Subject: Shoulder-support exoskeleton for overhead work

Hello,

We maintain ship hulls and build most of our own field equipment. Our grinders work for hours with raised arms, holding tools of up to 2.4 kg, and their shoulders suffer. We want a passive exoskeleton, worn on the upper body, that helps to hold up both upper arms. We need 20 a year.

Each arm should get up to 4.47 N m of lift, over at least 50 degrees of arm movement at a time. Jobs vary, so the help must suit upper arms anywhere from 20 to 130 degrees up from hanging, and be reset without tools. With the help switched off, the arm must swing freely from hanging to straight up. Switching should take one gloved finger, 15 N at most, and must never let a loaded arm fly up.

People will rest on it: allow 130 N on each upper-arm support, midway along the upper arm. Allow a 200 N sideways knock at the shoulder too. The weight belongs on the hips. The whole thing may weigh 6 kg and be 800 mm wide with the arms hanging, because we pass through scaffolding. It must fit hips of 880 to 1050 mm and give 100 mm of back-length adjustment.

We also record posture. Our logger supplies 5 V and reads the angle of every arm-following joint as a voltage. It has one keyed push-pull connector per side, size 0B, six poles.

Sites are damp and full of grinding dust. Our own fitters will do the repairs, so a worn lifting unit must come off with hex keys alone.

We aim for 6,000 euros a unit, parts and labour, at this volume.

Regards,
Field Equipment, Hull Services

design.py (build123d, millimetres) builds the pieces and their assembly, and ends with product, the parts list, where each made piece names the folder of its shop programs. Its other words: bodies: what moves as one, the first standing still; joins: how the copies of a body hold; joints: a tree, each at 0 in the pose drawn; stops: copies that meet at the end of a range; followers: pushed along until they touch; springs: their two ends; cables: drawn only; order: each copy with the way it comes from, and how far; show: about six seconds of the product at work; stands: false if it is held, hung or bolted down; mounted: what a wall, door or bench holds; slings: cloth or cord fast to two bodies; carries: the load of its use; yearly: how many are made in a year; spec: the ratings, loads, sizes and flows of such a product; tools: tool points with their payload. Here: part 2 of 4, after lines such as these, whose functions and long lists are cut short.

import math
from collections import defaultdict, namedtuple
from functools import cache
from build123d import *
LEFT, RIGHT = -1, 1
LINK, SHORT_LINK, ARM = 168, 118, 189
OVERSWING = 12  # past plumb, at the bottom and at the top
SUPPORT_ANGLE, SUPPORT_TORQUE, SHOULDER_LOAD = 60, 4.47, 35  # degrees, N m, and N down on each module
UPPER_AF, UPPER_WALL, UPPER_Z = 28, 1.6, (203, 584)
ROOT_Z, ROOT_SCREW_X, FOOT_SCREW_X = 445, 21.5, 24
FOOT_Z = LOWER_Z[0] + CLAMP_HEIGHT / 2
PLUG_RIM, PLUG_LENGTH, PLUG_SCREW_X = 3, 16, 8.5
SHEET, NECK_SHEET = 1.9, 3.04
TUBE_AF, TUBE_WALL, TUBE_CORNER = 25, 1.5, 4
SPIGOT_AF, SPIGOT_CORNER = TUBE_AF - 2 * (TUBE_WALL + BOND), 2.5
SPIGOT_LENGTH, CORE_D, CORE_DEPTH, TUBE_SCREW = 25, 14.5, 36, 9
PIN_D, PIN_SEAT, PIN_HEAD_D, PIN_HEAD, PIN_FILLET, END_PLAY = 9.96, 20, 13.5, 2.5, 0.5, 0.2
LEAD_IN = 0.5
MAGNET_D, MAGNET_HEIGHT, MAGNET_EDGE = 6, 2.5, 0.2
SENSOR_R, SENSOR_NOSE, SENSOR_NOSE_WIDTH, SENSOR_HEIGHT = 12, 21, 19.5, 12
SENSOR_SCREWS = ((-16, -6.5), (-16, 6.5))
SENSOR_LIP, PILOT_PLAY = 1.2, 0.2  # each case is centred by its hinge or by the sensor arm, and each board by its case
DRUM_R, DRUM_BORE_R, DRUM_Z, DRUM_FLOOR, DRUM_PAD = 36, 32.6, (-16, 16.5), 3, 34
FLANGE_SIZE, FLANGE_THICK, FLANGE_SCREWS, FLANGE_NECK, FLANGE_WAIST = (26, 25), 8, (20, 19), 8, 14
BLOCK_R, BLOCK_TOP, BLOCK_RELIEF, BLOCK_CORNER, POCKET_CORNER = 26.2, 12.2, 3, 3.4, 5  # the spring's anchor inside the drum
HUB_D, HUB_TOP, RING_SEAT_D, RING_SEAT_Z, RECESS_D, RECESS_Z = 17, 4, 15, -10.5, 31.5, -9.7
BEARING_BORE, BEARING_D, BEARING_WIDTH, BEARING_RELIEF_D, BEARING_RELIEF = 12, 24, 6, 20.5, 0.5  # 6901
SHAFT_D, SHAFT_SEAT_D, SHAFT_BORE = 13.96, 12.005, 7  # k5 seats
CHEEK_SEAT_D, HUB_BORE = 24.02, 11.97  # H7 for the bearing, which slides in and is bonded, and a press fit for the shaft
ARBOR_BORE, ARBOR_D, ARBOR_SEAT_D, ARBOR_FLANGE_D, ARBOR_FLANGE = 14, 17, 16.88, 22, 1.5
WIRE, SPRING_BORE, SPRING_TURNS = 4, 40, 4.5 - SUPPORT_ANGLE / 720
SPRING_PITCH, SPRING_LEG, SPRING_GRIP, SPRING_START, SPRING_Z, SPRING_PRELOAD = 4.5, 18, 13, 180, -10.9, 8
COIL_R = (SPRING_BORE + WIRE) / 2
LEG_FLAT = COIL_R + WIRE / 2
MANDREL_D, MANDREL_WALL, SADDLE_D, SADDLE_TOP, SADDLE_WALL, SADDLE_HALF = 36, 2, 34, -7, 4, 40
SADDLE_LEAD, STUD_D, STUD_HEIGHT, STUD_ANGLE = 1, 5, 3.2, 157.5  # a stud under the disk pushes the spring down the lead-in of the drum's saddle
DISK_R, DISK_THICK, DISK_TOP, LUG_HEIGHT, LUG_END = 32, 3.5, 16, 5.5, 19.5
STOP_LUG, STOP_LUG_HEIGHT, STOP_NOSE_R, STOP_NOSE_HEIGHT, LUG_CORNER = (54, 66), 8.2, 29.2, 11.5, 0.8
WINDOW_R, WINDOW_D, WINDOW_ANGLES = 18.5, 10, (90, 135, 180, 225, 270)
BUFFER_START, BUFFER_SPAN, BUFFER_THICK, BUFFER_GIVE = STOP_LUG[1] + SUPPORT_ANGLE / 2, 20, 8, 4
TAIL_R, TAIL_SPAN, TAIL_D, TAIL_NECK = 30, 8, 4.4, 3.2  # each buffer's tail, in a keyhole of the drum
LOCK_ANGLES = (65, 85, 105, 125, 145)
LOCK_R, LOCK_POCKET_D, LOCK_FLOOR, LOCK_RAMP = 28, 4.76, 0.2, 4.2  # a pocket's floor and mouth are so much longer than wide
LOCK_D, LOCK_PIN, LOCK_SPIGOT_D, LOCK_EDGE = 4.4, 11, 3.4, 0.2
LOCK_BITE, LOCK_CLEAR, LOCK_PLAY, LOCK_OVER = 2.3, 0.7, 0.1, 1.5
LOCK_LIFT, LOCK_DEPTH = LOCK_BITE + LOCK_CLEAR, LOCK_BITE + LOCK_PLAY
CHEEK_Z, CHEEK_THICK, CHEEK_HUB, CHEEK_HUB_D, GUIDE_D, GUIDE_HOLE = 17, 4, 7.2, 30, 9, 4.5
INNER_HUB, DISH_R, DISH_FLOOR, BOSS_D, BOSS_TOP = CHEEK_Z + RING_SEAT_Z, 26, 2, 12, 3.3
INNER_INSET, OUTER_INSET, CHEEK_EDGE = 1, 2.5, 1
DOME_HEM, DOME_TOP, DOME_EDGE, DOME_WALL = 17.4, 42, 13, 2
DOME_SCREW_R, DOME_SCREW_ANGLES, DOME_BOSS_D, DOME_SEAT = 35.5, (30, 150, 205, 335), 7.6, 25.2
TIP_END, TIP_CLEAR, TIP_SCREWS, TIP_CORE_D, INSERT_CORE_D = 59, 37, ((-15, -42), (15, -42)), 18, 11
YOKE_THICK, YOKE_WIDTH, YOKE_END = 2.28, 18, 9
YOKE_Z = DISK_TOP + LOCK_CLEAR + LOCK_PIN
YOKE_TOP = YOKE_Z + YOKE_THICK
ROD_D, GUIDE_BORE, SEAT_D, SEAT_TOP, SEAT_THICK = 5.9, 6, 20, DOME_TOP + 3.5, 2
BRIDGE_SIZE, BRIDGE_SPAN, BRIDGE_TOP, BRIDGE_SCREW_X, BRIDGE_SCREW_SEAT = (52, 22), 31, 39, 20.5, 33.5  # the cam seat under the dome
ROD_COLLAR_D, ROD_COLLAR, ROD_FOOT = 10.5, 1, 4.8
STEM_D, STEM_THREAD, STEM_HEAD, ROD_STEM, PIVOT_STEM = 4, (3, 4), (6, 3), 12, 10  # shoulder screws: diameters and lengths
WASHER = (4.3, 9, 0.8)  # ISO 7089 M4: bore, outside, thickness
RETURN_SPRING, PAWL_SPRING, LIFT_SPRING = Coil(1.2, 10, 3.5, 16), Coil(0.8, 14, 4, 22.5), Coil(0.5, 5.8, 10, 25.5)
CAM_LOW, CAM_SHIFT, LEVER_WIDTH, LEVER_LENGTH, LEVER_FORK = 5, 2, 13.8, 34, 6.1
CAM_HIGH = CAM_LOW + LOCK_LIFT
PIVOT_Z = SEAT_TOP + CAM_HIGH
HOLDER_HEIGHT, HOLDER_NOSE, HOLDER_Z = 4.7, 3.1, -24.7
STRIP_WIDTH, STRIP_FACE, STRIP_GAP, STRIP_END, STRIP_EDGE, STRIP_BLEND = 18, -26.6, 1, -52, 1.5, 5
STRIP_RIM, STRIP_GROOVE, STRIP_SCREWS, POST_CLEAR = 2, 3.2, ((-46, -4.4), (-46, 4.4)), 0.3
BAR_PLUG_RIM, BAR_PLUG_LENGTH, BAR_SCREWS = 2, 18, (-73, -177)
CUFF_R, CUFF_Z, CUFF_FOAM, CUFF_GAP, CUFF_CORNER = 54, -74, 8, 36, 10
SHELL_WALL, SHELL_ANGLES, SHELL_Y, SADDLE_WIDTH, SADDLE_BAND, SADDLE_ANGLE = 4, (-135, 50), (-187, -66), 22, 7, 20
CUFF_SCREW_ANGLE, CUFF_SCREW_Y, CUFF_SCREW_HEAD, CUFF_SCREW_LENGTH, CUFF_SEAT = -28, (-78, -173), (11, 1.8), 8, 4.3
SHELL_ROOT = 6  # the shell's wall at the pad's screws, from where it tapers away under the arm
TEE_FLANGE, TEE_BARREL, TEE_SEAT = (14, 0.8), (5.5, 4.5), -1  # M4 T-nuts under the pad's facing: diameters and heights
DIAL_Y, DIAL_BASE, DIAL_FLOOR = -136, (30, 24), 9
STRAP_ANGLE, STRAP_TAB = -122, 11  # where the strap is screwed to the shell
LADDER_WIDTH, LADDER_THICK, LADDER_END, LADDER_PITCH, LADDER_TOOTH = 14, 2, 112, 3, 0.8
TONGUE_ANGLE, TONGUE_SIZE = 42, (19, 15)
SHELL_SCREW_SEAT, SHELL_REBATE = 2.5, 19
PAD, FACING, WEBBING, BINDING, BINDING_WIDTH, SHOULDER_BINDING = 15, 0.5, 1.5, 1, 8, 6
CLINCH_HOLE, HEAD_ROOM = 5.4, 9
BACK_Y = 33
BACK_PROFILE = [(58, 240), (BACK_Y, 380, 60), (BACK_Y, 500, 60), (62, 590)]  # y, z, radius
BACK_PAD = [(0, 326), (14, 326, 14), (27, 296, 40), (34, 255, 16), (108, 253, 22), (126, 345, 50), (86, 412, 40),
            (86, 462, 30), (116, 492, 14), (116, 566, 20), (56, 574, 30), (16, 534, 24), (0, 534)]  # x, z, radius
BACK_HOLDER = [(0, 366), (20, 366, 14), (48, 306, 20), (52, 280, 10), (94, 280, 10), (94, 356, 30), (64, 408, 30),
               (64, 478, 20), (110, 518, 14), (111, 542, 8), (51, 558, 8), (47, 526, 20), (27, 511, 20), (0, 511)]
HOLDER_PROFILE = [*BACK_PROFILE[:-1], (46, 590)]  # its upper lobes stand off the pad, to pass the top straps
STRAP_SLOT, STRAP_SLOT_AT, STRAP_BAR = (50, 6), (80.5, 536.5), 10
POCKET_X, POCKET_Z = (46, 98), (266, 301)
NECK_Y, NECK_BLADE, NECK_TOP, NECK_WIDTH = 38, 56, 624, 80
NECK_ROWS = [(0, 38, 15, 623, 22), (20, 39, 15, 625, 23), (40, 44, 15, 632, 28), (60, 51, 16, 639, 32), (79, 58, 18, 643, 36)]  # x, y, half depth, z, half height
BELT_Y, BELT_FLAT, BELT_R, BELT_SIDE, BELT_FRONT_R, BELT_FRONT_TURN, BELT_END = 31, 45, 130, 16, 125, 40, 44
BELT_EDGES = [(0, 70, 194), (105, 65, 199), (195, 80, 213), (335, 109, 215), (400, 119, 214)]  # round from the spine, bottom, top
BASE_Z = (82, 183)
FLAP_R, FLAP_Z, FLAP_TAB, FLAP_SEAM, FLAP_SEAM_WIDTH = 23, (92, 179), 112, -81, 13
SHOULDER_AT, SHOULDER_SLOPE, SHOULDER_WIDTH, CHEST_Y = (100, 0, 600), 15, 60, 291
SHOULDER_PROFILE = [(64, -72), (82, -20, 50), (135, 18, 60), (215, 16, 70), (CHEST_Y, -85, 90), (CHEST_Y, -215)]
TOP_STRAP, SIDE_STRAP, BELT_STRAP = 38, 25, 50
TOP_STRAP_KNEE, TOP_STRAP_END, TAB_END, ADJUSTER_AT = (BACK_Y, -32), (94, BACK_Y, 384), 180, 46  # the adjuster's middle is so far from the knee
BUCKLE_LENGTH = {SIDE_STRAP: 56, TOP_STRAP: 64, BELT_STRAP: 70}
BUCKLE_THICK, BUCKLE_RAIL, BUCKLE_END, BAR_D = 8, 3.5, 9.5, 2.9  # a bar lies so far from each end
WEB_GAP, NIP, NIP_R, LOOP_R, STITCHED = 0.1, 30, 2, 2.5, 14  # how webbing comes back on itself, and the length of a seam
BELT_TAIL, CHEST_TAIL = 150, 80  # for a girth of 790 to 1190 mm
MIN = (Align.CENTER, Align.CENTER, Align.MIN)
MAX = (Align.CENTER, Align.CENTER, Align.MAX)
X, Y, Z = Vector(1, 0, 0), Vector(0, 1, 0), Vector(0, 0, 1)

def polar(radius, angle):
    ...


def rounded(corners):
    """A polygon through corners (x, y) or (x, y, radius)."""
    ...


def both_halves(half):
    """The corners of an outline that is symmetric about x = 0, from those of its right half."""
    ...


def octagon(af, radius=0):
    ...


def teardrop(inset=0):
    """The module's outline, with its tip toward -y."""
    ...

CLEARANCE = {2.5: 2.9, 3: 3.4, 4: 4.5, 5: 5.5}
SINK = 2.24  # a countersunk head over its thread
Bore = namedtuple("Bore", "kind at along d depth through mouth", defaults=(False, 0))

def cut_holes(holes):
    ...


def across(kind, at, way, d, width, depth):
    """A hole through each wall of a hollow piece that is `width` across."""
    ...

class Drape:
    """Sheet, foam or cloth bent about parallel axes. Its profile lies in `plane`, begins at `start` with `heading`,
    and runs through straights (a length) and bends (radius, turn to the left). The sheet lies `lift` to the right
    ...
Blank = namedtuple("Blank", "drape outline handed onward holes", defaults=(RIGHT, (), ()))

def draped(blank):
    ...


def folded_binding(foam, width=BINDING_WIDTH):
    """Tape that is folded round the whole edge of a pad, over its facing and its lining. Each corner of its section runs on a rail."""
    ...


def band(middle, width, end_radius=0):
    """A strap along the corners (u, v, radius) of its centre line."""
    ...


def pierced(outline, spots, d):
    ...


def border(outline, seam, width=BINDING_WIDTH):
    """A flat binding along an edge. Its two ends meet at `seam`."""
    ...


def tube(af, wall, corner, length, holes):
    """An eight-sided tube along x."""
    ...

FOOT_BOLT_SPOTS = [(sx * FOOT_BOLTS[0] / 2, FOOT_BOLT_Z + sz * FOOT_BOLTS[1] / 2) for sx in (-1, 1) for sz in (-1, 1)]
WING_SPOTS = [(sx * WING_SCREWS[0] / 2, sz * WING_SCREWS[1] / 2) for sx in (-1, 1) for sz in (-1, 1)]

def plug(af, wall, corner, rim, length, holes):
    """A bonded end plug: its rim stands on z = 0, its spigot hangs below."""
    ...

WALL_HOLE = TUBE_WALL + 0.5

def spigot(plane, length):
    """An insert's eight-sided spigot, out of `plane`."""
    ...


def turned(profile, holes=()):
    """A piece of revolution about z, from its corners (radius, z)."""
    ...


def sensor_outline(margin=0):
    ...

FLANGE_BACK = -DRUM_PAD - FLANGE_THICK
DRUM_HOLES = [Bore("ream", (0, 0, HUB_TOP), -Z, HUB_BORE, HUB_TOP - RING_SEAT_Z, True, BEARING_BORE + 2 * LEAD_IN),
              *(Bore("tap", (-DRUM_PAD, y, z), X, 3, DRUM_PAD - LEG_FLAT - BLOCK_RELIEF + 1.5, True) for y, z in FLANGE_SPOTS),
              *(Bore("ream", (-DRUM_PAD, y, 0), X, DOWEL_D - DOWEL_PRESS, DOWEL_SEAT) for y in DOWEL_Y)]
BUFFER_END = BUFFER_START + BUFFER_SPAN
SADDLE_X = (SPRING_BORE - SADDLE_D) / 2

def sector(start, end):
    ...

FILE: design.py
def drum_room(angle):
    """The room inside the drum, beside the block that begins at `angle`. The spring's fixed leg lies on one of the block's two flats."""
    with BuildSketch() as sketch:
        Circle(DRUM_BORE_R)
        with BuildSketch(mode=Mode.SUBTRACT):
            add(sector(angle, 360 - angle))
            Circle(BLOCK_R, mode=Mode.SUBTRACT)
            RectangleRounded(2 * LEG_FLAT, 2 * (SPRING_LEG + BLOCK_CORNER), BLOCK_CORNER, mode=Mode.SUBTRACT)
            RectangleRounded(2 * (LEG_FLAT + BLOCK_RELIEF), 2 * SPRING_GRIP, BLOCK_CORNER, mode=Mode.SUBTRACT)
        fillet(sketch.vertices().filter_by(lambda v: abs(math.hypot(v.X, v.Y) - DRUM_BORE_R) < 0.01 and abs(v.Y) > 1), BLOCK_CORNER)
    return sketch.sketch


def tail_way():
    """Ends of the neck by which a buffer is keyed into the drum's block."""
    return polar(TAIL_R - 1, BUFFER_END - TAIL_SPAN / 2), polar(TAIL_R, BUFFER_END + TAIL_SPAN)


def buffer_tail():
    start, head = tail_way()
    with BuildSketch() as sketch:
        SlotCenterPoint((Vector(start) + Vector(head)) / 2, head, TAIL_NECK)
        with Locations(head):
            Circle(TAIL_D / 2)
    return sketch.sketch


def make_drum():
    """The inner structure, fixed to link 3. The foot of its mandrel swells to a saddle under the root of the spring's
    fixed leg: with the leg's tip on its flat, the coil can't move over and unwind. The saddle's lead-in winds up the preload."""
    floor, brow = DRUM_Z[0] + DRUM_FLOOR, SPRING_BORE / 2 - SADDLE_LEAD
    with BuildPart() as piece:
        with BuildSketch(Plane.XY.offset(DRUM_Z[0])):
            Circle(DRUM_R)
            split(bisect_by=Plane.YZ.offset(-DRUM_PAD))
        extrude(amount=DRUM_Z[1] - DRUM_Z[0])
        with Locations((0, 0, BLOCK_TOP)):
            Cylinder(DRUM_BORE_R, 10, align=MIN, mode=Mode.SUBTRACT)
        with BuildSketch(Plane.XY.offset(HUB_TOP)):
            add(buffer_tail())
            mirror(about=Plane.XZ)
            add(drum_room(BUFFER_END))
        extrude(amount=BLOCK_TOP - HUB_TOP, mode=Mode.SUBTRACT)
        extrude(Plane.XY.offset(floor) * drum_room(BUFFER_START + BUFFER_GIVE), HUB_TOP - floor, mode=Mode.SUBTRACT)
        with BuildSketch(Plane.XY.offset(floor)):
            Circle(MANDREL_D / 2)
            with Locations((-SADDLE_X, 0)):
                Circle(SADDLE_D / 2)
        extrude(amount=SADDLE_TOP - floor)
        with BuildSketch(Plane.XZ):
            add(rounded([(brow, SADDLE_TOP), (COIL_R, SADDLE_TOP), (COIL_R, SADDLE_TOP + brow - COIL_R)]))
        revolve(axis=Axis.Z, mode=Mode.SUBTRACT)
        with BuildSketch(Plane.XY.offset(SADDLE_TOP)):
            Circle(MANDREL_D / 2)
            Circle(MANDREL_D / 2 - MANDREL_WALL, mode=Mode.SUBTRACT)
            Circle(HUB_D / 2)
        extrude(amount=HUB_TOP - SADDLE_TOP)
        with Locations((0, 0, RECESS_Z)):
            Cylinder(RECESS_D / 2, RECESS_Z - DRUM_Z[0], align=MAX, mode=Mode.SUBTRACT)
            Cylinder(RING_SEAT_D / 2, RECESS_Z - RING_SEAT_Z, align=MAX)
        cut_holes(DRUM_HOLES)
    return piece.part


def buffer_blank():
    with BuildSketch() as sketch:
        add(drum_room(BUFFER_END))
        add(sector(BUFFER_START, BUFFER_END), mode=Mode.INTERSECT)
        Circle(BLOCK_R, mode=Mode.SUBTRACT)
        add(buffer_tail())
    return sketch.sketch


def make_stop_buffer():
    """Softens an end of the disk's travel. Its tail lies in a keyhole of the drum, and the disk above keeps it there."""
    with BuildPart() as piece:
        extrude(buffer_blank(), BUFFER_THICK)
    return piece.part


SHAFT_Z = (RING_SEAT_Z - BEARING_WIDTH + END_PLAY, CHEEK_Z + BEARING_WIDTH - END_PLAY)


def make_module_shaft():
    seat, r, bore, (low, high) = SHAFT_SEAT_D / 2, SHAFT_D / 2, SHAFT_BORE / 2, SHAFT_Z
    return turned([(bore, low), (seat - LEAD_IN, low), (seat, low + LEAD_IN), (seat, HUB_TOP), (r, HUB_TOP), (r, CHEEK_Z),
                   (seat, CHEEK_Z), (seat, high - LEAD_IN), (seat - LEAD_IN, high), (bore, high)])


DISK_Z = DISK_TOP - DISK_THICK
ARBOR_Z = (HUB_TOP, CHEEK_Z - END_PLAY)


def make_arbor():
    """The disk's bearing on the shaft; its end stands on the drum's hub."""
    bore, r, seat, rim, under = ARBOR_BORE / 2, ARBOR_D / 2, ARBOR_SEAT_D / 2, ARBOR_FLANGE_D / 2, DISK_Z - ARBOR_FLANGE
    return turned([(bore, ARBOR_Z[0]), (r, ARBOR_Z[0]), (r, under), (rim, under), (rim, DISK_Z), (seat, DISK_Z), (seat, DISK_TOP),
                   (seat - ARBOR_Z[1] + DISK_TOP, ARBOR_Z[1]), (bore, ARBOR_Z[1])])


def spring_path():
    """Tip of the fixed leg, first and last point of the coils and tip of the moving leg, for the right shoulder."""
    end = SPRING_START - 360 * SPRING_TURNS
    first, last = Vector(*polar(COIL_R, SPRING_START), SPRING_Z), Vector(*polar(COIL_R, end), SPRING_Z + SPRING_TURNS * SPRING_PITCH)
    return first + Vector(polar(SPRING_LEG, SPRING_START + 90)), first, last, last + Vector(polar(SPRING_LEG, end - 90))


def torsion_spring(side):
    """Lowering the arm winds it tighter, so the two shoulders take opposite hands."""
    tail, first = spring_path()[:2]
    with BuildPart() as piece:
        with BuildLine(mode=Mode.PRIVATE) as coils:
            Helix(SPRING_PITCH, SPRING_TURNS * SPRING_PITCH, COIL_R, lefthand=True)
        with BuildSketch(Plane(first, z_dir=first - tail)):
            Circle(WIRE / 2)
        sweep(path=Pos(0, 0, SPRING_Z) * Rot(0, 0, SPRING_START) * coils.edges()[0], is_frenet=True)
        for end in piece.faces().filter_by(GeomType.PLANE):
            extrude(end, SPRING_LEG)
        if side == LEFT:
            mirror(about=Plane.XZ, mode=Mode.REPLACE)
    return piece.part


def make_right_torsion_spring():
    return torsion_spring(RIGHT)


def make_left_torsion_spring():
    return torsion_spring(LEFT)


POCKET_ANGLES = [arm + pin - SUPPORT_ANGLE / 2 for pin in (-90, 90) for arm in LOCK_ANGLES]
RAMP_HEADING = 90 + math.degrees(math.asin(LOCK_RAMP / 2 / LOCK_R))
DISK_HOLES = [Bore("ream", (0, 0, DISK_THICK), -Z, ARBOR_D, DISK_THICK, True),
              *(Bore("drill", (*polar(WINDOW_R, a), DISK_THICK), -Z, WINDOW_D, DISK_THICK, True) for a in WINDOW_ANGLES)]


def on_ramp(run):
    """A point of a pocket's middle line, which is a chord of the pins' circle."""
    return Vector(LOCK_R, 0) + Vector(polar(run, RAMP_HEADING))


def lock_pocket():
    """One end is upright, the other a ramp."""
    with BuildPart() as piece:
        for z, run in ((DISK_THICK - LOCK_DEPTH, LOCK_FLOOR), (DISK_THICK, LOCK_RAMP)):
            with BuildSketch(Plane.XY.offset(z)):
                with Locations(on_ramp(run / 2)):
                    SlotCenterToCenter(run, LOCK_POCKET_D, rotation=RAMP_HEADING)
        loft(ruled=True)
    return piece.part


def stop_lugs(radius):
    with BuildSketch() as sketch:
        Circle(radius)
        Circle(BLOCK_R, mode=Mode.SUBTRACT)
        add(sector(*STOP_LUG), mode=Mode.INTERSECT)
        fillet(sketch.vertices(), LUG_CORNER)
        mirror(about=Plane.XZ)
    return sketch.sketch


def make_spring_disk(side):
    """On top, the greased pockets of the ratchet. Underneath, a saddle and a flat lug for the spring's moving leg, two stop lugs,
    and a stud over the coils, so that it goes home only with the fixed leg on its saddle.
    An arm that rests on the lower stop with its tool, 18 N m, puts 320 N on each pocket's wall and 480 N on the lug."""
    with BuildPart() as piece:
        Cylinder(DISK_R, DISK_THICK, align=MIN)
        with BuildSketch():
            with Locations((LEG_FLAT, -LUG_END)):
                Rectangle(DISK_R, LUG_END - SPRING_GRIP, align=(Align.MIN, Align.MIN))
            Circle(DISK_R, mode=Mode.INTERSECT)
            Circle(BLOCK_R, mode=Mode.SUBTRACT)
        extrude(amount=-LUG_HEIGHT)
        with BuildSketch():
            with Locations((SADDLE_X, 0)):
                Circle(SADDLE_D / 2)
                Circle(SADDLE_D / 2 - SADDLE_WALL, mode=Mode.SUBTRACT)
            add(sector(-SADDLE_HALF, SADDLE_HALF), mode=Mode.INTERSECT)
        extrude(amount=-LUG_HEIGHT)
        with Locations(polar(COIL_R, STUD_ANGLE)):
            Cylinder(STUD_D / 2, STUD_HEIGHT, align=MAX)
        extrude(stop_lugs(DISK_R), STOP_LUG_HEIGHT, dir=-Z)
        extrude(stop_lugs(STOP_NOSE_R), STOP_NOSE_HEIGHT, dir=-Z)
        cut_holes(DISK_HOLES)
        pocket = lock_pocket()
        with Locations(*(Rot(0, 0, angle) for angle in POCKET_ANGLES)):
            add(pocket, mode=Mode.SUBTRACT)
        if side == LEFT:
            mirror(about=Plane.XZ, mode=Mode.REPLACE)
    return piece.part


def make_lock_pin():
    """It is straight and flat-ended, so no torque lifts it, with or without friction."""
    r, spigot_r, top = LOCK_D / 2, LOCK_SPIGOT_D / 2, LOCK_PIN + YOKE_THICK
    return turned([(0, 0), (r - LOCK_EDGE, 0), (r, LOCK_EDGE), (r, LOCK_PIN), (spigot_r, LOCK_PIN), (spigot_r, top), (0, top)])


LOCK_SPOTS = [(0, -LOCK_R), (0, LOCK_R)]
BRIDGE_SPOTS = [(-BRIDGE_SCREW_X, 0), (BRIDGE_SCREW_X, 0)]
DOME_SPOTS = [polar(DOME_SCREW_R, a) for a in DOME_SCREW_ANGLES]
CHEEK_HOLES = [Bore("drill", (*at, CHEEK_THICK), -Z, CLEARANCE[4], CHEEK_THICK, True, 4 * SINK) for at in TIP_SCREWS]
OUTER_CHEEK_HOLES = [*CHEEK_HOLES,
                     Bore("bore", (0, 0, 0), Z, CHEEK_SEAT_D, BEARING_WIDTH + END_PLAY, False, BEARING_D + 2 * LEAD_IN),
                     *(Bore("ream", (*at, 0), Z, GUIDE_HOLE, CHEEK_HUB, True) for at in LOCK_SPOTS),
                     *(Bore("tap", (*at, CHEEK_THICK), -Z, 3, CHEEK_THICK, True) for at in BRIDGE_SPOTS),
                     *(Bore("tap", (*at, CHEEK_THICK), -Z, 2.5, CHEEK_THICK, True) for at in DOME_SPOTS)]
INNER_CHEEK_HOLES = [*CHEEK_HOLES,
                     Bore("bore", (0, 0, -INNER_HUB), Z, CHEEK_SEAT_D, BEARING_WIDTH, False, BEARING_D + 2 * LEAD_IN),
                     Bore("flat", (0, 0, BOSS_TOP), -Z, MAGNET_D + 0.1, MAGNET_HEIGHT)]


def make_outer_cheek():
    """Outer structure under the dome: a bearing, and two guides for the lock pins."""
    with BuildPart() as piece:
        extrude(teardrop(OUTER_INSET), CHEEK_THICK)
        with BuildSketch() as hub:
            Circle(CHEEK_HUB_D / 2)
            SlotCenterToCenter(2 * LOCK_R, GUIDE_D, rotation=90)
            fillet(hub.vertices().filter_by(lambda v: 1 < abs(v.Y) < CHEEK_HUB_D / 2), POCKET_CORNER)
            Circle(BEARING_RELIEF_D / 2, mode=Mode.SUBTRACT)
        extrude(amount=CHEEK_HUB)
        cut_holes(OUTER_CHEEK_HOLES)
    return piece.part


def make_inner_cheek():
    """Its hub stands into the drum and its face is dished for the sensor, so that neither presses on the wearer's shoulder."""
    with BuildPart() as piece:
        extrude(teardrop(INNER_INSET), CHEEK_THICK)
        chamfer(piece.faces().sort_by(Axis.Z)[-1].edges(), CHEEK_EDGE)
        Cylinder(CHEEK_HUB_D / 2, INNER_HUB, align=MAX)
        with Locations((0, 0, -INNER_HUB)):
            Cylinder(BEARING_RELIEF_D / 2, BEARING_WIDTH + BEARING_RELIEF, align=MIN, mode=Mode.SUBTRACT)
        with Locations((0, 0, DISH_FLOOR)):
            Cylinder(DISH_R, CHEEK_THICK, align=MIN, mode=Mode.SUBTRACT)
            Cylinder(BOSS_D / 2, BOSS_TOP - DISH_FLOOR, align=MIN)
        cut_holes(INNER_CHEEK_HOLES)
    return piece.part


TIP_BLOCK_HOLES = [*(Bore("tap", (*at, s * CHEEK_Z), Z * -s, 4, 10) for at in TIP_SCREWS for s in (1, -1)),
                   Bore("drill", (0, -(TIP_CLEAR + TIP_END) / 2, CHEEK_Z), -Z, TIP_CORE_D, 2 * CHEEK_Z, True),
                   Bore("drill", (0, -TIP_END - SPIGOT_LENGTH, 0), Y, INSERT_CORE_D, SPIGOT_LENGTH - 6),
                   *across("tap", (0, BAR_SCREWS[0], 0), Z, 4, SPIGOT_AF, 7)]


def make_tip_block():
    """Joins the cheeks and carries the arm bar. Its two horns meet the module flange at the ends of the arm's travel."""
    with BuildPart() as piece:
        with BuildSketch():
            add(teardrop(INNER_INSET))
            Circle(TIP_CLEAR, mode=Mode.SUBTRACT)
            split(bisect_by=Plane.XZ.offset(TIP_END), keep=Keep.BOTTOM)
            for s in (-1, 1):
                split(bisect_by=Plane.XZ.rotated((0, 0, s * OVERSWING)).offset(FLANGE_SIZE[0] / 2 + 0.05))
        extrude(amount=CHEEK_Z, both=True)
        add(spigot(Plane(Y * -TIP_END, x_dir=X, z_dir=-Y), SPIGOT_LENGTH))
        cut_holes(TIP_BLOCK_HOLES)
    return piece.part


def dome_body(inset):
    with BuildPart() as piece:
        extrude(Plane.XY.offset(DOME_HEM) * teardrop(inset), DOME_TOP - inset - DOME_HEM)
        fillet(piece.faces().sort_by(Axis.Z)[-1].edges(), DOME_EDGE - inset)
    return piece.part


def make_dome():
    foot = CHEEK_Z + CHEEK_THICK
    with BuildPart() as piece:
        with BuildPart(mode=Mode.PRIVATE) as room:
            add(dome_body(DOME_WALL))
            for angle in DOME_SCREW_ANGLES:
                with BuildSketch(Plane.XY.offset(foot)):
                    with Locations(polar(DOME_SCREW_R + 5, angle)):
                        SlotCenterToCenter(10, DOME_BOSS_D, rotation=angle)
                extrude(amount=DOME_TOP, mode=Mode.SUBTRACT)
        add(dome_body(0))
        add(room.part, mode=Mode.SUBTRACT)
        cut_holes([Bore("flat", (*at, DOME_TOP), -Z, d, DOME_TOP - z) for at in DOME_SPOTS for d, z in ((CLEARANCE[2.5], foot), (5, DOME_SEAT))])
        cut_holes([Bore("flat", (0, 0, DOME_TOP), -Z, SEAT_D + 0.6, DOME_WALL)])
    return piece.part


YOKE_HOLES = [*(Bore("drill", (*at, 0), Z, LOCK_SPIGOT_D + 0.1, YOKE_THICK, True) for at in LOCK_SPOTS),
              Bore("drill", (0, 0, 0), Z, ROD_D + 0.3, YOKE_THICK, True)]


def yoke_blank():
    end = LOCK_R + YOKE_END / 2
    return rounded(both_halves([(YOKE_END / 2, -end, 4), (YOKE_WIDTH / 2, 0, 30), (YOKE_END / 2, end, 4)]))


def make_lock_yoke():
    with BuildPart() as piece:
        extrude(yoke_blank(), YOKE_THICK)
        cut_holes(YOKE_HOLES)
    return piece.part


ROD_LENGTH = PIVOT_Z - YOKE_Z
PIVOT_BORE = STEM_D + 0.03
PULL_ROD_HOLES = [Bore("tap", (0, 0, 0), Z, 3, 6), Bore("ream", (0, -ROD_D / 2, ROD_LENGTH), Y, PIVOT_BORE, ROD_D, True)]


def make_pull_rod():
    """Its foot slides and swivels in the yoke, and the return spring bears on its collar."""
    r, rim, top = ROD_D / 2, ROD_COLLAR_D / 2, ROD_FOOT + ROD_COLLAR
    with BuildPart() as piece:
        with BuildSketch(Plane.XZ):
            with BuildLine():
                Polyline((0, ROD_LENGTH + r), (0, 0), (r - 0.3, 0), (r, 0.3), (r, ROD_FOOT), (rim, ROD_FOOT), (rim, top), (r, top), (r, ROD_LENGTH))
                CenterArc((0, ROD_LENGTH), r, 0, 90)
            make_face()
        revolve(axis=Axis.Z)
        cut_holes(PULL_ROD_HOLES)
    return piece.part


BRIDGE_FOOT, BRIDGE_CEILING, SPRING_POCKET_D = CHEEK_Z + CHEEK_THICK, YOKE_TOP + LOCK_OVER, PAWL_SPRING.outer + 0.5
CAM_SEAT_HOLES = [Bore("ream", (0, 0, SEAT_TOP), -Z, GUIDE_BORE, SEAT_THICK, True),
                  *(Bore("flat", (*at, BRIDGE_TOP), -Z, 6, BRIDGE_TOP - BRIDGE_SCREW_SEAT) for at in BRIDGE_SPOTS),
                  *(Bore("drill", (*at, BRIDGE_FOOT), Z, CLEARANCE[3], BRIDGE_SCREW_SEAT - BRIDGE_FOOT, True) for at in BRIDGE_SPOTS)]


def make_cam_seat():
    """A bridge over the yoke, screwed to the outer cheek, so that the dome carries no load. The lever bears on its boss,
    the return and pawl springs lie inside that, and its underside stops the yoke."""
    with BuildPart() as piece:
        with BuildSketch(Plane.XY.offset(BRIDGE_FOOT)):
            SlotOverall(*BRIDGE_SIZE)
        extrude(amount=BRIDGE_TOP - BRIDGE_FOOT)
        with Locations((0, 0, SEAT_TOP)):
            Cylinder(SEAT_D / 2, SEAT_TOP - BRIDGE_TOP, align=MAX)
        with Locations((0, 0, BRIDGE_FOOT)):
            Box(BRIDGE_SPAN, 2 * BRIDGE_SIZE[1], BRIDGE_CEILING - BRIDGE_FOOT, align=MIN, mode=Mode.SUBTRACT)
            Cylinder(SPRING_POCKET_D / 2, SEAT_TOP - SEAT_THICK - BRIDGE_FOOT, align=MIN, mode=Mode.SUBTRACT)
        cut_holes(CAM_SEAT_HOLES)
    return piece.part


SPRING_TOP, RETURN_Z = SEAT_TOP - SEAT_THICK, YOKE_Z + ROD_FOOT + ROD_COLLAR
RETURN_LENGTH, PAWL_LENGTH, LIFT_LENGTH = SPRING_TOP - RETURN_Z, SPRING_TOP - YOKE_TOP, ROD_STEM - WASHER[2]


def coil(spring, length):
    with BuildPart() as piece:
        Cylinder(spring.outer / 2, length, align=MIN)
        Cylinder(spring.outer / 2 - spring.wire, length, align=MIN, mode=Mode.SUBTRACT)
    return piece.part


def make_return_spring():
    """Holds the lever on its flats, with 27 N in support mode and 53 N in free mode: it takes about 9 N to throw."""
    return coil(RETURN_SPRING, RETURN_LENGTH)


def make_pawl_spring():
    """Drops the lock pins into the disk, with 4 N falling to 2.7 N."""
    return coil(PAWL_SPRING, PAWL_LENGTH)


def make_lift_spring():
    """The lever lifts the yoke only through this spring, caged on the rod's screw with 6 N, and its washer. It pulls on seated pins with
    4.7 N more than the pawl spring pushes, which their friction outholds from 1 N m even when oiled (0.05). So a lever that is thrown
    under load frees the arm only once that is back at the top of its range, and a wound spring is never let go."""
    return coil(LIFT_SPRING, LIFT_LENGTH)


LEVER_EAR = (LEVER_WIDTH - LEVER_FORK) / 2
MODE_LEVER_HOLES = [Bore("ream", (0, -LEVER_WIDTH / 2, 0), Y, PIVOT_BORE, LEVER_EAR, True), Bore("tap", (0, LEVER_FORK / 2, 0), Y, 3, LEVER_EAR, True)]


def lever_fork():
    with BuildSketch() as sketch:
        with Locations((PIVOT_BORE / 2 - CAM_HIGH, 0)):
            SlotCenterToCenter(2 * CAM_HIGH, LEVER_FORK)
    return sketch.sketch


def make_mode_lever():
    """As drawn, its high flat holds the lock pins out; thrown over, its low flat lets them into the disk."""
    cam = (CAM_HIGH + CAM_LOW) / 2
    with BuildPart() as piece:
        with BuildSketch(Plane.XZ):
            add(rounded([(-CAM_SHIFT, CAM_LOW), (-CAM_SHIFT, -CAM_HIGH), (6.5, -CAM_HIGH, 4), (8, 0, 3.5), (14, 0, 6), (23, -6, 10), (LEVER_LENGTH, -3, 1.2),
                         (LEVER_LENGTH - 1, 0, 1.2), (23.5, -2.5, 7), (14, CAM_LOW, 10)]))
            with Locations((-CAM_SHIFT, CAM_LOW - cam)):
                Circle(cam)
        extrude(amount=LEVER_WIDTH / 2, both=True)
        extrude(lever_fork(), 2 * CAM_HIGH, both=True, mode=Mode.SUBTRACT)
        cut_holes(MODE_LEVER_HOLES)
    return piece.part


STRIP_TOP, POST_TOP = -CHEEK_Z - CHEEK_THICK - STRIP_GAP, -FLANGE_SIZE[1] / 2
SENSOR_ARM_HOLES = [*(Bore("tap", (*at, HOLDER_Z), -Z, 2.5, HOLDER_Z - STRIP_FACE, True) for at in SENSOR_SCREWS),
                    *(Bore("drill", (*at, POST_TOP), -Z, CLEARANCE[3], POST_TOP - STRIP_FACE, True) for at in STRIP_SCREWS),
                    *(Bore("sink", (*at, STRIP_FACE), Z, CLEARANCE[3], LEAD_IN, True, 3 * SINK) for at in STRIP_SCREWS)]


def sensor_arm_outline():
    with BuildSketch() as sketch:
        add(sensor_outline(STRIP_RIM))
        add(band([(STRIP_END, 0), (0, 0)], STRIP_WIDTH, 2))
        fillet(sketch.vertices().filter_by(lambda v: abs(abs(v.Y) - STRIP_WIDTH / 2) < 0.01 and v.X > FLANGE_BACK), STRIP_BLEND)
        fillet(sketch.vertices().filter_by(lambda v: abs(math.hypot(v.X, v.Y) - SENSOR_R - STRIP_RIM) < 0.01 and v.X < -1), STRIP_BLEND)
    return sketch.sketch


def make_sensor_arm():
    """A stiff bar with round edges, on a post that is screwed to the flange's neck: the wearer's shoulder can lean on it with over 100 N
    before it meets the cheek. The sensor's holder lies in its pocket, and the lead in its groove."""
    with BuildPart() as piece:
        extrude(Plane.XY.offset(STRIP_FACE) * sensor_arm_outline(), STRIP_TOP - STRIP_FACE)
        fillet(piece.faces().sort_by(Axis.Z)[0].edges(), STRIP_EDGE)
        with BuildSketch(Plane.XY.offset(STRIP_TOP)):
            with Locations((FLANGE_BACK, 0)):
                Rectangle(FLANGE_NECK - POST_CLEAR, STRIP_WIDTH, align=(Align.MAX, Align.CENTER))
        extrude(amount=POST_TOP - STRIP_TOP)
        with BuildSketch(Plane.XY.offset(HOLDER_Z)):
            add(sensor_outline(PILOT_PLAY / 2))
            Rectangle(-STRIP_END, STRIP_GROOVE, align=(Align.MAX, Align.CENTER))
        extrude(amount=POST_TOP - HOLDER_Z, mode=Mode.SUBTRACT)
        cut_holes(SENSOR_ARM_HOLES)
    return piece.part


# ================================================================== arm bar and cuff
BAR_LENGTH = ARM - BAR_PLUG_RIM - TIP_END
ARM_BAR_HOLES = [*across("drill", (-BAR_SCREWS[0] - TIP_END, 0, 0), Z, CLEARANCE[4], TUBE_AF, WALL_HOLE),
                 Bore("drill", (-BAR_SCREWS[1] - TIP_END, 0, -TUBE_AF / 2), Z, CLEARANCE[4], WALL_HOLE, True)]
BAR_PLUG_HOLES = [Bore("drill", (0, 0, -BAR_PLUG_LENGTH), Z, INSERT_CORE_D, BAR_PLUG_LENGTH - 3),
                  Bore("tap", (0, -SPIGOT_AF / 2, -BAR_SCREWS[1] - ARM + BAR_PLUG_RIM), Y, 4, 7, True)]


def make_arm_bar():
    return tube(TUBE_AF, TUBE_WALL, TUBE_CORNER, BAR_LENGTH, ARM_BAR_HOLES)


def make_bar_plug():
    return plug(TUBE_AF, TUBE_WALL, TUBE_CORNER, BAR_PLUG_RIM, BAR_PLUG_LENGTH, BAR_PLUG_HOLES)


def on_cuff(angle, y, radius):
    """The plane that touches a cylinder round the upper arm, `angle` forward of the bar."""
    z, x = polar(1, angle)
    return Plane((radius * x, y, CUFF_Z + radius * z), x_dir=Y, z_dir=(x, 0, z))


# Each screw passes the shell and the pad's facing into a T-nut: two for the pad alone, one with the strap and one with the ladder's tongue
CUFF_FIXINGS = [*((CUFF_SCREW_ANGLE, y) for y in CUFF_SCREW_Y), (STRAP_ANGLE, DIAL_Y), (TONGUE_ANGLE, DIAL_Y)]
TEE_HOLE, SEAT_R = TEE_BARREL[0] + 0.3, CUFF_R + CUFF_SEAT

CUFF_SEATS = [*(CUFF_SEAT + SHELL_ROOT - SHELL_WALL for _ in CUFF_SCREW_Y), CUFF_SEAT, CUFF_SEAT]


def ring_sector(inner, outer, start, end):
    """Part of a ring round the upper arm, between two angles forward of the bar."""
    with BuildSketch() as sketch:
        Circle(outer)
        Circle(inner, mode=Mode.SUBTRACT)
        add(rounded([(0, 0), *(polar(150, 90 - start - (end - start) * k / 3) for k in range(4))]), mode=Mode.INTERSECT)
    return sketch.sketch


def cuff_shell(side):
    """The stiff half of the cuff, which lies behind the arm and under it when it is raised. Its wall swells toward a band beside the bar."""
    low, high = SHELL_Y
    with BuildPart() as piece:
        with BuildSketch(Plane.XZ.offset(-high)):
            with Locations((0, CUFF_Z)):
                with Locations(polar(SHELL_ROOT, 90 - CUFF_SCREW_ANGLE)):
                    Circle(CUFF_R)
                add(ring_sector(CUFF_R, CUFF_R + SADDLE_BAND, SHELL_ANGLES[0], 0), mode=Mode.INTERSECT)
                add(ring_sector(CUFF_R, CUFF_R + SHELL_WALL, *SHELL_ANGLES))
                add(ring_sector(CUFF_R, CUFF_R + SADDLE_BAND, -SADDLE_ANGLE, SADDLE_ANGLE))
            with Locations((0, -TUBE_AF / 2 - 2)):
                Rectangle(SADDLE_WIDTH, 10)
            add(octagon(TUBE_AF, TUBE_CORNER), mode=Mode.SUBTRACT)
        extrude(amount=high - low)
        with BuildSketch(Plane.YZ):
            add(rounded([(high + 1, CUFF_Z + 42), (high - 8, CUFF_Z + 4), (high - 42, CUFF_Z - 46), (high + 1, CUFF_Z - 46)]))
        extrude(amount=CUFF_R + 5, both=True, mode=Mode.SUBTRACT)
        with BuildSketch(Plane.XY):
            add(rounded([(SADDLE_WIDTH / 2 + 1, high + 1), (SADDLE_WIDTH / 2 + 1, high - SHELL_REBATE + 2, 4), (46, high - 46), (46, high + 1)]))
            add(rounded([(SADDLE_WIDTH / 2 + 1, low - 1), (46, low + 26), (46, low - 1)]))
        extrude(amount=CUFF_Z, mode=Mode.SUBTRACT)
        with BuildPart(mode=Mode.SUBTRACT):
            with Locations(Plane((0, high, CUFF_Z), z_dir=-Y)):
                Cylinder(CUFF_R + BINDING + 0.2, SHELL_REBATE, align=MIN)
            with Locations(on_cuff(*CUFF_FIXINGS[0], CUFF_R)):
                Cylinder(TEE_HOLE / 2 + 2, SHELL_WALL, mode=Mode.SUBTRACT)
        for (angle, y), rise, size in zip(CUFF_FIXINGS, CUFF_SEATS, [(13, 13, 6), (13, 13, 6), (SIDE_STRAP + 2, 2 * STRAP_TAB, 2), (*TONGUE_SIZE, 5)]):
            with BuildSketch(on_cuff(angle, y, CUFF_R + rise)):
                RectangleRounded(*size)
            extrude(amount=-2.5)
            with Locations(on_cuff(angle, y, CUFF_R)):
                Cylinder(TEE_HOLE / 2, 3 * SHELL_ROOT, mode=Mode.SUBTRACT)
        with BuildSketch(on_cuff(28, DIAL_Y, CUFF_R)):
            SlotOverall(30, 4)
        extrude(amount=5, both=True, mode=Mode.SUBTRACT)
        seat = CUFF_Z + CUFF_R + SHELL_SCREW_SEAT - 0.5
        cut_holes([Bore("flat", (0, y, seat), -Z, 4 * SINK + 1, SHELL_WALL) for y in BAR_SCREWS])
        cut_holes([Bore("drill", (0, y, seat), Z, CLEARANCE[4], 8, True, 4 * SINK + 1) for y in BAR_SCREWS])
        if side == LEFT:
            mirror(about=Plane.YZ, mode=Mode.REPLACE)
    return piece.part


def make_right_cuff_shell():
    return cuff_shell(RIGHT)


def make_left_cuff_shell():
    return cuff_shell(LEFT)


CUFF_PLANE = Plane((0, 0, 0), x_dir=Z, z_dir=Y)


def cuff_drape(thick, lift):
    """Round the arm's axis, from the gap at the front back to it."""
    start, tail = 90 + CUFF_GAP / 2, 10
    corner = Vector(polar(CUFF_R, start)) - Vector(polar(tail, start + 90))
    return Drape(CUFF_PLANE, corner, start + 90, [tail, (CUFF_R, 360 - CUFF_GAP), tail], thick, lift)


def cuff_edge(drape, rows):
    """Corners of one edge, from rows of (share of the way round, y, radius) that are mirrored about the rear."""
    return [(share * drape.length, y, r) for share, y, r in rows + [(1 - s, y, r) for s, y, r in reversed(rows)]]


CUFF_TOP = [(0, -104, CUFF_CORNER), (0.06, -102, 30), (0.22, -71, 60), (0.31, -66, 50), (0.42, -48, 60)]
CUFF_HEM = [(0, -176, CUFF_CORNER), (0.06, -178, 30), (0.21, -205, 90), (0.4, -212, 200)]


def cuff_layer(thick, lift):
    drape = cuff_drape(thick, lift)
    return Blank(drape, rounded(cuff_edge(drape, CUFF_TOP) + cuff_edge(drape, CUFF_HEM)[::-1]))


def cuff_pad_blank():
    return cuff_layer(CUFF_FOAM, -CUFF_FOAM - FACING)


def cuff_facing_blank(side):
    drape, outline, *_ = cuff_layer(FACING, -FACING)
    bend = drape.zones[1]
    holes = [(bend.u + bend.length * ((angle - 90 - CUFF_GAP / 2) % 360) / bend.turn, y, TEE_HOLE) for angle, y in CUFF_FIXINGS]
    return Blank(drape, outline, side, holes=holes)


def cuff_lining_blank():
    return cuff_layer(FACING, -CUFF_FOAM - 2 * FACING)


@cache
def cuff_strap_blank():
    """It carries the dial over the gap at the front, and runs round the inside of the arm to its screw on the shell's rear edge.
    With the ladder on the shell's front edge it closes a ring round the arm."""
    r, knee, tail = CUFF_R + BINDING, STRAP_TAB + 2.5, 3
    start, slant = 90 - math.degrees(DIAL_BASE[0] / 2 / r), math.sqrt(SEAT_R ** 2 + knee ** 2 - r ** 2)
    turn = math.degrees(math.atan2(knee, SEAT_R) + math.atan2(slant, r))
    run = [tail, (r, 360 + STRAP_ANGLE - turn - start), *Drape.run_through([(-slant, 0), (0, 0, 5), polar(knee + STRAP_TAB, turn)])]
    drape = Drape(CUFF_PLANE, Vector(polar(r, start)) - Vector(polar(tail, start + 90)), start + 90, run, WEBBING)
    return Blank(drape, pierced(band([(0, 0), (drape.length, 0)], SIDE_STRAP, 2), [(drape.length - STRAP_TAB, 0)], CLEARANCE[4]))


def make_cuff_pad():
    return draped(cuff_pad_blank())


def make_cuff_facing(side):
    return draped(cuff_facing_blank(side))


def make_cuff_lining():
    return draped(cuff_lining_blank())


def make_cuff_binding():
    return folded_binding(cuff_pad_blank())


def make_cuff_strap():
    return draped(cuff_strap_blank())


def make_cuff_ladder():
    """The toothed strap that the dial draws in, about the arm's axis. Its screw lies sunk in its tongue."""
    top, step = SEAT_R + LADDER_THICK, math.degrees(LADDER_PITCH / SEAT_R)
    tongue = Pos(0, 0, -CUFF_Z) * on_cuff(TONGUE_ANGLE, 0, SEAT_R).location
    root = TONGUE_ANGLE + math.degrees((TONGUE_SIZE[1] / 2 - 1) / SEAT_R)
    teeth = int((LADDER_END - root) / step) - 1
    with BuildPart() as piece:
        with BuildSketch(Plane.XZ):
            add(ring_sector(SEAT_R + 0.4, top, root, LADDER_END))
            with PolarLocations(top, teeth, 90 - root - step, -step * teeth):
                Rectangle(2 * LADDER_TOOTH, LADDER_PITCH / 2)
        extrude(amount=LADDER_WIDTH / 2, both=True)
        with BuildSketch(Plane(tongue)):
            RectangleRounded(*TONGUE_SIZE, 5)
        extrude(amount=WEBBING + CUFF_SCREW_HEAD[1])
        with Locations(tongue * Pos(0, 0, WEBBING)):
            Cylinder(CUFF_SCREW_HEAD[0] / 2 + 0.2, 5, align=MIN, mode=Mode.SUBTRACT)
            Cylinder(CLEARANCE[4] / 2, 5, mode=Mode.SUBTRACT)
    return piece.part


def make_cuff_dial():
    """About the arm's axis, with its knob toward the front. The ladder runs through its base; pulling the knob lets it go."""
    with BuildPart() as piece:
        with BuildSketch(Plane.YZ.offset(CUFF_R + DIAL_FLOOR)):
            SlotOverall(*DIAL_BASE, rotation=90)
        extrude(amount=-DIAL_FLOOR)
        with Locations(Plane.YZ.offset(CUFF_R + DIAL_FLOOR)):
            Cylinder(8, 2.5, align=MIN)
        with BuildSketch(Plane.YZ.offset(CUFF_R + DIAL_FLOOR + 2.5)):
            Circle(12.5)
            with PolarLocations(13.5, 12):
                Circle(2, mode=Mode.SUBTRACT)
        extrude(amount=8)
        with Locations(Plane.YZ.offset(CUFF_R + DIAL_FLOOR + 10.5)):
            Cone(10.5, 8, 3, align=MIN)
        with Locations(Plane.XZ):
            Cylinder(CUFF_R + BINDING + WEBBING, 2 * DIAL_BASE[1], mode=Mode.SUBTRACT)
        extrude(Plane.XZ * ring_sector(SEAT_R + 0.4, SEAT_R + LADDER_THICK + LADDER_TOOTH + 0.1, 60, 120), LADDER_WIDTH / 2 + 0.2, both=True, mode=Mode.SUBTRACT)
    return piece.part


def make_cuff_screw():
    (head, high), end = CUFF_SCREW_HEAD, -CUFF_SCREW_LENGTH
    with BuildPart() as piece:
        add(turned([(0, end), (1.6, end), (2, end + 0.4), (2, 0), (head / 2, 0), (head / 2, high, 1.2), (0, high)]))
        with BuildSketch(Plane.XY.offset(high)):
            RegularPolygon(1.25, 6, major_radius=False)
        extrude(amount=-high, mode=Mode.SUBTRACT)
    return piece.part


def make_tee_nut():
    (flange, thick), (barrel, high) = TEE_FLANGE, TEE_BARREL
    return turned([(2, -thick), (flange / 2, -thick), (flange / 2, 0), (barrel / 2, 0), (barrel / 2, high), (2, high)])


# ================================================================== holders and harness
def back_drape(thick, lift):
    return Drape.through(Plane.YZ, BACK_PROFILE, thick, lift)


def on_back(drape, corners, profile=BACK_PROFILE):
    """Corners (x, z, radius) of the rear view, in the flat."""
    def y(z):
        a, b = next(((a, b) for a, b in zip(profile, profile[1:]) if z <= b[1]), profile[-2:])
        return a[0] + (b[0] - a[0]) * (z - a[1]) / (b[1] - a[1])
    return [drape.flat((c[0], y(c[1]), c[1]), *c[2:]) for c in corners]


def holder_drape():
    return Drape.through(Plane.YZ, HOLDER_PROFILE, SHEET)


def strap_slot_spot():
    return on_back(holder_drape(), [STRAP_SLOT_AT], HOLDER_PROFILE)[0][:2]


@cache
def back_holder_blank():
    """The top straps are anchored in the slots of its upper lobes."""
    drape, (u, v) = holder_drape(), strap_slot_spot()
    with BuildSketch() as sketch:
        add(rounded(on_back(drape, both_halves(BACK_HOLDER), HOLDER_PROFILE)))
        for side in (LEFT, RIGHT):
            with Locations((u, side * v)):
                SlotOverall(*STRAP_SLOT, rotation=90 + side * SHOULDER_SLOPE, mode=Mode.SUBTRACT)
    return Blank(drape, pierced(sketch.sketch, on_back(drape, [(x, ROOT_Z + z) for x, z in WING_SPOTS]), CLINCH_HOLE))


def back_layer(thick, lift):
    drape = back_drape(thick, lift)
    return Blank(drape, rounded(on_back(drape, both_halves(BACK_PAD))))


def back_facing_blank():
    drape, outline, *_ = back_layer(FACING, SHEET)
    return Blank(drape, pierced(outline, on_back(drape, [(x, ROOT_Z + z) for x, z in WING_SPOTS]), HEAD_ROOM))


def back_pad_blank():
    return back_layer(PAD, SHEET + FACING)


def back_lining_blank():
    return back_layer(FACING, SHEET + FACING + PAD)


@cache
def back_pocket_blank():
    """Takes a lower lobe of the back holder: it steps down from the holder to the pad, where it is sewn."""
    holder = holder_drape()
    (low, _, _), (high, _, _), (lobe, _, _) = on_back(holder, [(0, POCKET_Z[0]), (0, POCKET_Z[1]), (0, BACK_HOLDER[3][1])])
    spots = [holder.frame(u).from_local_coords((0, 0, w)) for u, w in ((low, SHEET), (lobe - 6, SHEET), (lobe - 1, 0), (high, 0))]
    drape = Drape.through(Plane.YZ, [(p.Y, p.Z, 5) for p in spots], BINDING, -BINDING)
    half = (POCKET_X[1] - POCKET_X[0]) / 2
    return Blank(drape, rounded([(0, -half, 5), (drape.length, -half), (drape.length, half), (0, half, 5)]))


@cache
def neck_holder_blank():
    top, rear, blade = UPPER_Z[1] + PLUG_RIM + NECK_SHEET, -13, NECK_Y - NECK_SHEET / 2
    drape = Drape.through(Plane.YZ, [(rear, top), (blade, top, 4.5), (blade, NECK_TOP)], NECK_SHEET)
    bend = drape.zones[1]
    half = [(0, UPPER_AF / 2, 4), (23, UPPER_AF / 2, 12), (bend.u - 7, NECK_WIDTH / 2, 6), (bend.u + bend.length + 3, NECK_WIDTH / 2, 2),
            (bend.u + bend.length + 8, NECK_BLADE / 2, 2), (drape.length, NECK_BLADE / 2, 6)]
    with BuildSketch() as sketch:
        add(rounded(half + [(u, -v, r) for u, v, r in reversed(half)]))
        with Locations((-rear, -PLUG_SCREW_X), (-rear, PLUG_SCREW_X)):
            Circle(CLEARANCE[4] / 2, mode=Mode.SUBTRACT)
    return Blank(drape, sketch.sketch)


@cache
def neck_sections():
    """The neck pad's rows, blended at even steps round its ends."""
    rows = [(-r[0], *r[1:]) for r in NECK_ROWS[:0:-1]] + NECK_ROWS
    plan, front = (Edge.make_spline([(r[0], r[i], r[i + 1]) for r in rows], parameters=[r[0] for r in rows]) for i in (1, 3))
    reach, sections = NECK_ROWS[-1][0], []
    for k in range(-14, 15):
        x = reach * math.sin(math.radians(6 * k))
        close = (1 - abs(x / reach) ** 7) ** 0.5
        (_, y, depth), (_, z, height) = (tuple(e.position_at((x + reach) / (2 * reach))) for e in (plan, front))
        sections.append((x, y, depth * close, z, height * close))
    return sections


def neck_cushion():
    with BuildPart() as piece:
        for x, y, depth, z, height in neck_sections():
            with BuildSketch(Plane((x, y, z), x_dir=Y, z_dir=X)):
                Ellipse(depth, height)
        loft()
    return piece.part


def neck_slot():
    """The room for the holder's blade, with draft."""
    with BuildPart() as piece:
        for z, grow in ((NECK_TOP + 0.5, 0), (NECK_TOP - 40, 1)):
            with BuildSketch(Plane((0, NECK_Y, z))):
                Rectangle(NECK_BLADE + 1 + grow, NECK_SHEET + 0.1 + grow)
        loft()
    return piece.part


def make_neck_pad():
    with BuildPart() as piece:
        add(neck_cushion())
        add(neck_slot(), mode=Mode.SUBTRACT)
    return piece.part


def belt_drape(thick, lift):
    half = [(BELT_R, 90), BELT_SIDE, (BELT_FRONT_R, BELT_FRONT_TURN), BELT_END]
    right = Drape(Plane.XY, (BELT_FLAT, BELT_Y), 0, half, thick)
    end, heading = right.along(right.zones[-1], right.length)
    return Drape(Plane.XY, (-end.X, end.Y), -heading, [*half[::-1], 2 * BELT_FLAT, *half], thick, lift)


def belt_outline(drape):
    middle = drape.length / 2
    scale = middle / BELT_EDGES[-1][0]
    edge = [(run, low) for run, low, _ in BELT_EDGES] + [(run, high) for run, _, high in BELT_EDGES[::-1]]
    corners = [(run * scale, z, 22 if run == BELT_EDGES[-1][0] else 200) for run, z in edge]
    return rounded([(middle + u, v, r) for u, v, r in both_halves(corners)])


def hip_belt_blank():
    drape = belt_drape(PAD, -PAD - FACING)
    return Blank(drape, belt_outline(drape))


def belt_facing_blank():
    drape = belt_drape(FACING, -FACING)
    return Blank(drape, pierced(belt_outline(drape), [(drape.length / 2 + x, FOOT_Z + z) for x, z in FOOT_BOLT_SPOTS], HEAD_ROOM))


def belt_lining_blank():
    drape = belt_drape(FACING, -PAD - 2 * FACING)
    return Blank(drape, belt_outline(drape))


def on_belt(angle, lift=0):
    """A point of the belt's right rear quarter, `angle` round from the back."""
    return Vector(BELT_FLAT, BELT_Y + BELT_R) + Vector(polar(BELT_R + lift, angle - 90))


@cache
def base_holder_blank():
    turn, tail = 12, 12
    start = on_belt(turn) + Vector(polar(tail, turn))
    drape = Drape(Plane.XY, (-start.X, start.Y), -turn, [tail, (BELT_R, turn), 2 * BELT_FLAT, (BELT_R, turn), tail], SHEET)
    outline = rounded([(u, z, 10) for u, z in ((0, BASE_Z[0]), (drape.length, BASE_Z[0]), (drape.length, BASE_Z[1]), (0, BASE_Z[1]))])
    return Blank(drape, pierced(outline, [(drape.length / 2 + x, FOOT_Z + z) for x, z in FOOT_BOLT_SPOTS], CLEARANCE[4]))


def flap_drape(thick, lift):
    """From the belt on the left, taut round the spine's foot, to the belt on the right."""
    centre = Vector(BELT_FLAT, BELT_Y + BELT_R)
    angle = math.degrees(math.atan2(centre.Y, centre.X) - math.asin((BELT_R + BINDING - FLAP_R) / centre.length))
    straight = math.sqrt(centre.length ** 2 - (BELT_R + BINDING - FLAP_R) ** 2) + 4
    start = Vector(polar(FLAP_R, angle - 90)) + Vector(polar(straight, angle))
    return Drape(Plane.XY, (-start.X, start.Y), -angle, [straight, (FLAP_R, 2 * angle), straight], thick, lift)


def flap_half(drape):
    """Corners of the flap's left half, from the spine along the bottom and back along the top."""
    knee = drape.zones[0].length - 22
    return [(knee, FLAP_Z[0], 90), (0, FLAP_Z[0] - 22), (0, FLAP_Z[1] + 22), (knee, FLAP_Z[1], 90)]


@cache
def belt_flap_blank():
    drape = flap_drape(WEBBING, 0)
    half = flap_half(drape)
    return Blank(drape, rounded(half + [(drape.length - c[0], *c[1:]) for c in reversed(half)]))


@cache
def flap_binding_blank():
    """Runs round the flap's tab, and on along the edges of the part that this closes on."""
    drape, end = flap_drape(BINDING, WEBBING), 2 * BINDING_WIDTH
    tab, half = drape.length / 2 + FLAP_TAB, flap_half(drape)
    with BuildSketch() as sketch:
        add(border(rounded(half + [(tab, FLAP_Z[1], 20), (tab, FLAP_Z[0], 20)]), (0, FOOT_Z)))
        add(border(rounded(half + [(drape.length - c[0], *c[1:]) for c in reversed(half)]), (0, FOOT_Z)))
        split(bisect_by=Plane.YZ.offset(end))
        split(bisect_by=Plane.YZ.offset(drape.length - end), keep=Keep.BOTTOM)
    return Blank(drape, sketch.sketch)


def flap_seam_blank():
    """Covers the seam across the flap, between its bindings."""
    with BuildSketch() as sketch:
        Rectangle(FLAP_SEAM_WIDTH, FLAP_Z[1] - FLAP_Z[0] - 2 * BINDING_WIDTH)
    return sketch.sketch


# Webbing goes round a buckle's bar and comes back down on itself, under the buckle's end, which nips it while it is pulled taut
FOLD_R, LAYERS = 2 * WEBBING, 2 * WEBBING + WEB_GAP
NIP_COS, NIP_SIN = polar(1, NIP)
NIP_RUN = (FOLD_R * (1 + NIP_COS) - NIP_R * (1 - NIP_COS) - LAYERS) / NIP_SIN
FOLD_BACK = (FOLD_R + NIP_R) * NIP_SIN + NIP_RUN * NIP_COS


def fold(hand=RIGHT):
    return [(FOLD_R, -hand * (180 + NIP)), NIP_RUN, (NIP_R, hand * NIP)]


def bar_x(webbing):
    return BUCKLE_LENGTH[webbing] / 2 - BUCKLE_END


def straight_strap(drape, webbing):
    return Blank(drape, band([(0, 0), (drape.length, 0)], webbing))


def belt_end(run):
    """The point of the belt's binding that lies `run` past its right end."""
    belt = belt_drape(WEBBING, BINDING)
    return tuple(belt.frame(belt.length + run).origin)[:2]


@cache
def belt_strap_blank():
    """Sewn on the belt's end and reeved through the buckle; its tail lies back along the belt."""
    knee = belt_end(10)
    corners = [belt_end(4 - BELT_END), (*knee, 12), (bar_x(BELT_STRAP), knee[1])]
    _, (radius, turn), front = Drape.run_through(corners)
    tail = [front - FOLD_BACK, (radius + LAYERS, -turn), BELT_TAIL - front - radius * math.radians(turn)]
    return straight_strap(Drape.through(Plane.XY, corners, WEBBING, then=[*fold(), *tail]), BELT_STRAP)


SHOULDER_PLANE = Plane(SHOULDER_AT, x_dir=Y, z_dir=(math.cos(math.radians(SHOULDER_SLOPE)), 0, -math.sin(math.radians(SHOULDER_SLOPE))))
SHOULDER_WAY = [(88, 64, 536, 0), (102, 130, 616, 150), (106, 262, 556, 200), (98, CHEST_Y, 412, 0)]  # x, y, z, radius


def shoulder_outline(drape):
    return band([drape.flat(c[:3], c[3]) for c in SHOULDER_WAY], SHOULDER_WIDTH, 12)


def shoulder_pad_blank(side):
    drape = Drape.through(SHOULDER_PLANE, SHOULDER_PROFILE, PAD, FACING)
    return Blank(drape, shoulder_outline(drape), side)


def shoulder_facing_blank(side):
    drape = Drape.through(SHOULDER_PLANE, SHOULDER_PROFILE, FACING)
    return Blank(drape, shoulder_outline(drape), side)


def shoulder_lining_blank(side):
    drape = Drape.through(SHOULDER_PLANE, SHOULDER_PROFILE, FACING, FACING + PAD)
    return Blank(drape, shoulder_outline(drape), side)


TOP_WAY = (Vector(SHOULDER_PROFILE[2][:2]) - Vector(TOP_STRAP_KNEE)).normalized()


def over_shoulder(run, lift=0):
    """A point of the straps' line over the shoulder, `run` forward of the adjuster's middle."""
    return Vector(TOP_STRAP_KNEE) + TOP_WAY * (ADJUSTER_AT + run) + Z.cross(TOP_WAY) * lift


def adjuster_plane():
    return SHOULDER_PLANE.location * Plane(over_shoulder(0), x_dir=TOP_WAY, z_dir=Z.cross(TOP_WAY)).location


@cache
def top_strap_blank(side):
    """Its end is looped through the back holder and stitched. It is reeved through the adjuster, and its tail hangs behind the holder."""
    def xy(point, *radius):
        return point.X, point.Y, *radius

    lobe = Plane(SHOULDER_PLANE.location.inverse() * holder_drape().frame(*strap_slot_spot()).location)
    up = Vector(lobe.x_dir.X, lobe.x_dir.Y).normalized()
    rear = Z.cross(up)
    loop = Vector(xy(lobe.from_local_coords((0, 0, SHEET / 2)))) + up * (STRAP_SLOT[1] / 2 + 0.7 * LOOP_R) + rear * LOOP_R
    knee = loop + up * ((over_shoulder(0) - loop).cross(TOP_WAY).Z / up.cross(TOP_WAY).Z)
    cos, sin = polar(1, 45)
    step = (2 * LOOP_R - WEB_GAP - (FOLD_R + NIP_R) * (1 - cos)) / sin
    start = loop + up * (STRAP_BAR + (FOLD_R + NIP_R) * sin + step * cos + STITCHED) - rear * WEB_GAP
    tail = over_shoulder(-bar_x(TOP_STRAP) - FOLD_BACK, LAYERS)
    hang = tail + TOP_WAY * ((BACK_Y - WEBBING - WEB_GAP - tail.X) / TOP_WAY.X)
    end = SHOULDER_PLANE.to_local_coords(Vector(TOP_STRAP_END))
    run = [STITCHED, (FOLD_R, 45), step, (NIP_R, -45), STRAP_BAR, (LOOP_R, -180),
           *Drape.run_through([xy(loop), xy(knee, 5), xy(over_shoulder(-bar_x(TOP_STRAP)))]), *fold(LEFT),
           *Drape.run_through([xy(tail), xy(hang, 10), (hang.X, end.Y)])]
    drape = Drape(SHOULDER_PLANE, start, math.degrees(math.atan2(-up.Y, -up.X)), run, WEBBING, -WEBBING)
    return Blank(drape, band([(0, 0), (drape.zones[-1].u + 12, 0, 45), (drape.length, end.Z)], TOP_STRAP), side)


@cache
def shoulder_tab_blank():
    """Sewn on the shoulder pad, and stitched round the adjuster's front bar."""
    (x0, y0, _), (x1, y1, _) = crest = SHOULDER_PROFILE[2:4]
    corners = [(TAB_END, y0 + (y1 - y0) * (TAB_END - x0) / (x1 - x0)), crest[0], tuple(over_shoulder(bar_x(TOP_STRAP)))[:2]]
    return straight_strap(Drape.through(Plane.YZ, corners, WEBBING, then=[*fold(), STITCHED]), TOP_STRAP)


SIDE_LIFT = BINDING + WEBBING
SIDE_BUCKLE_Z, SIDE_SLOPE, SIDE_ANGLE, FLANK_HEADING = 274, 55, 46, 75  # the buckle's height and slope; where the strap meets the belt


SIDE_SEAM_U, SIDE_LEAD, UNDER_BUCKLE = 40, 2, 2  # in the flat, where the strap lies on its anchor; the straight before a bar; the zone there
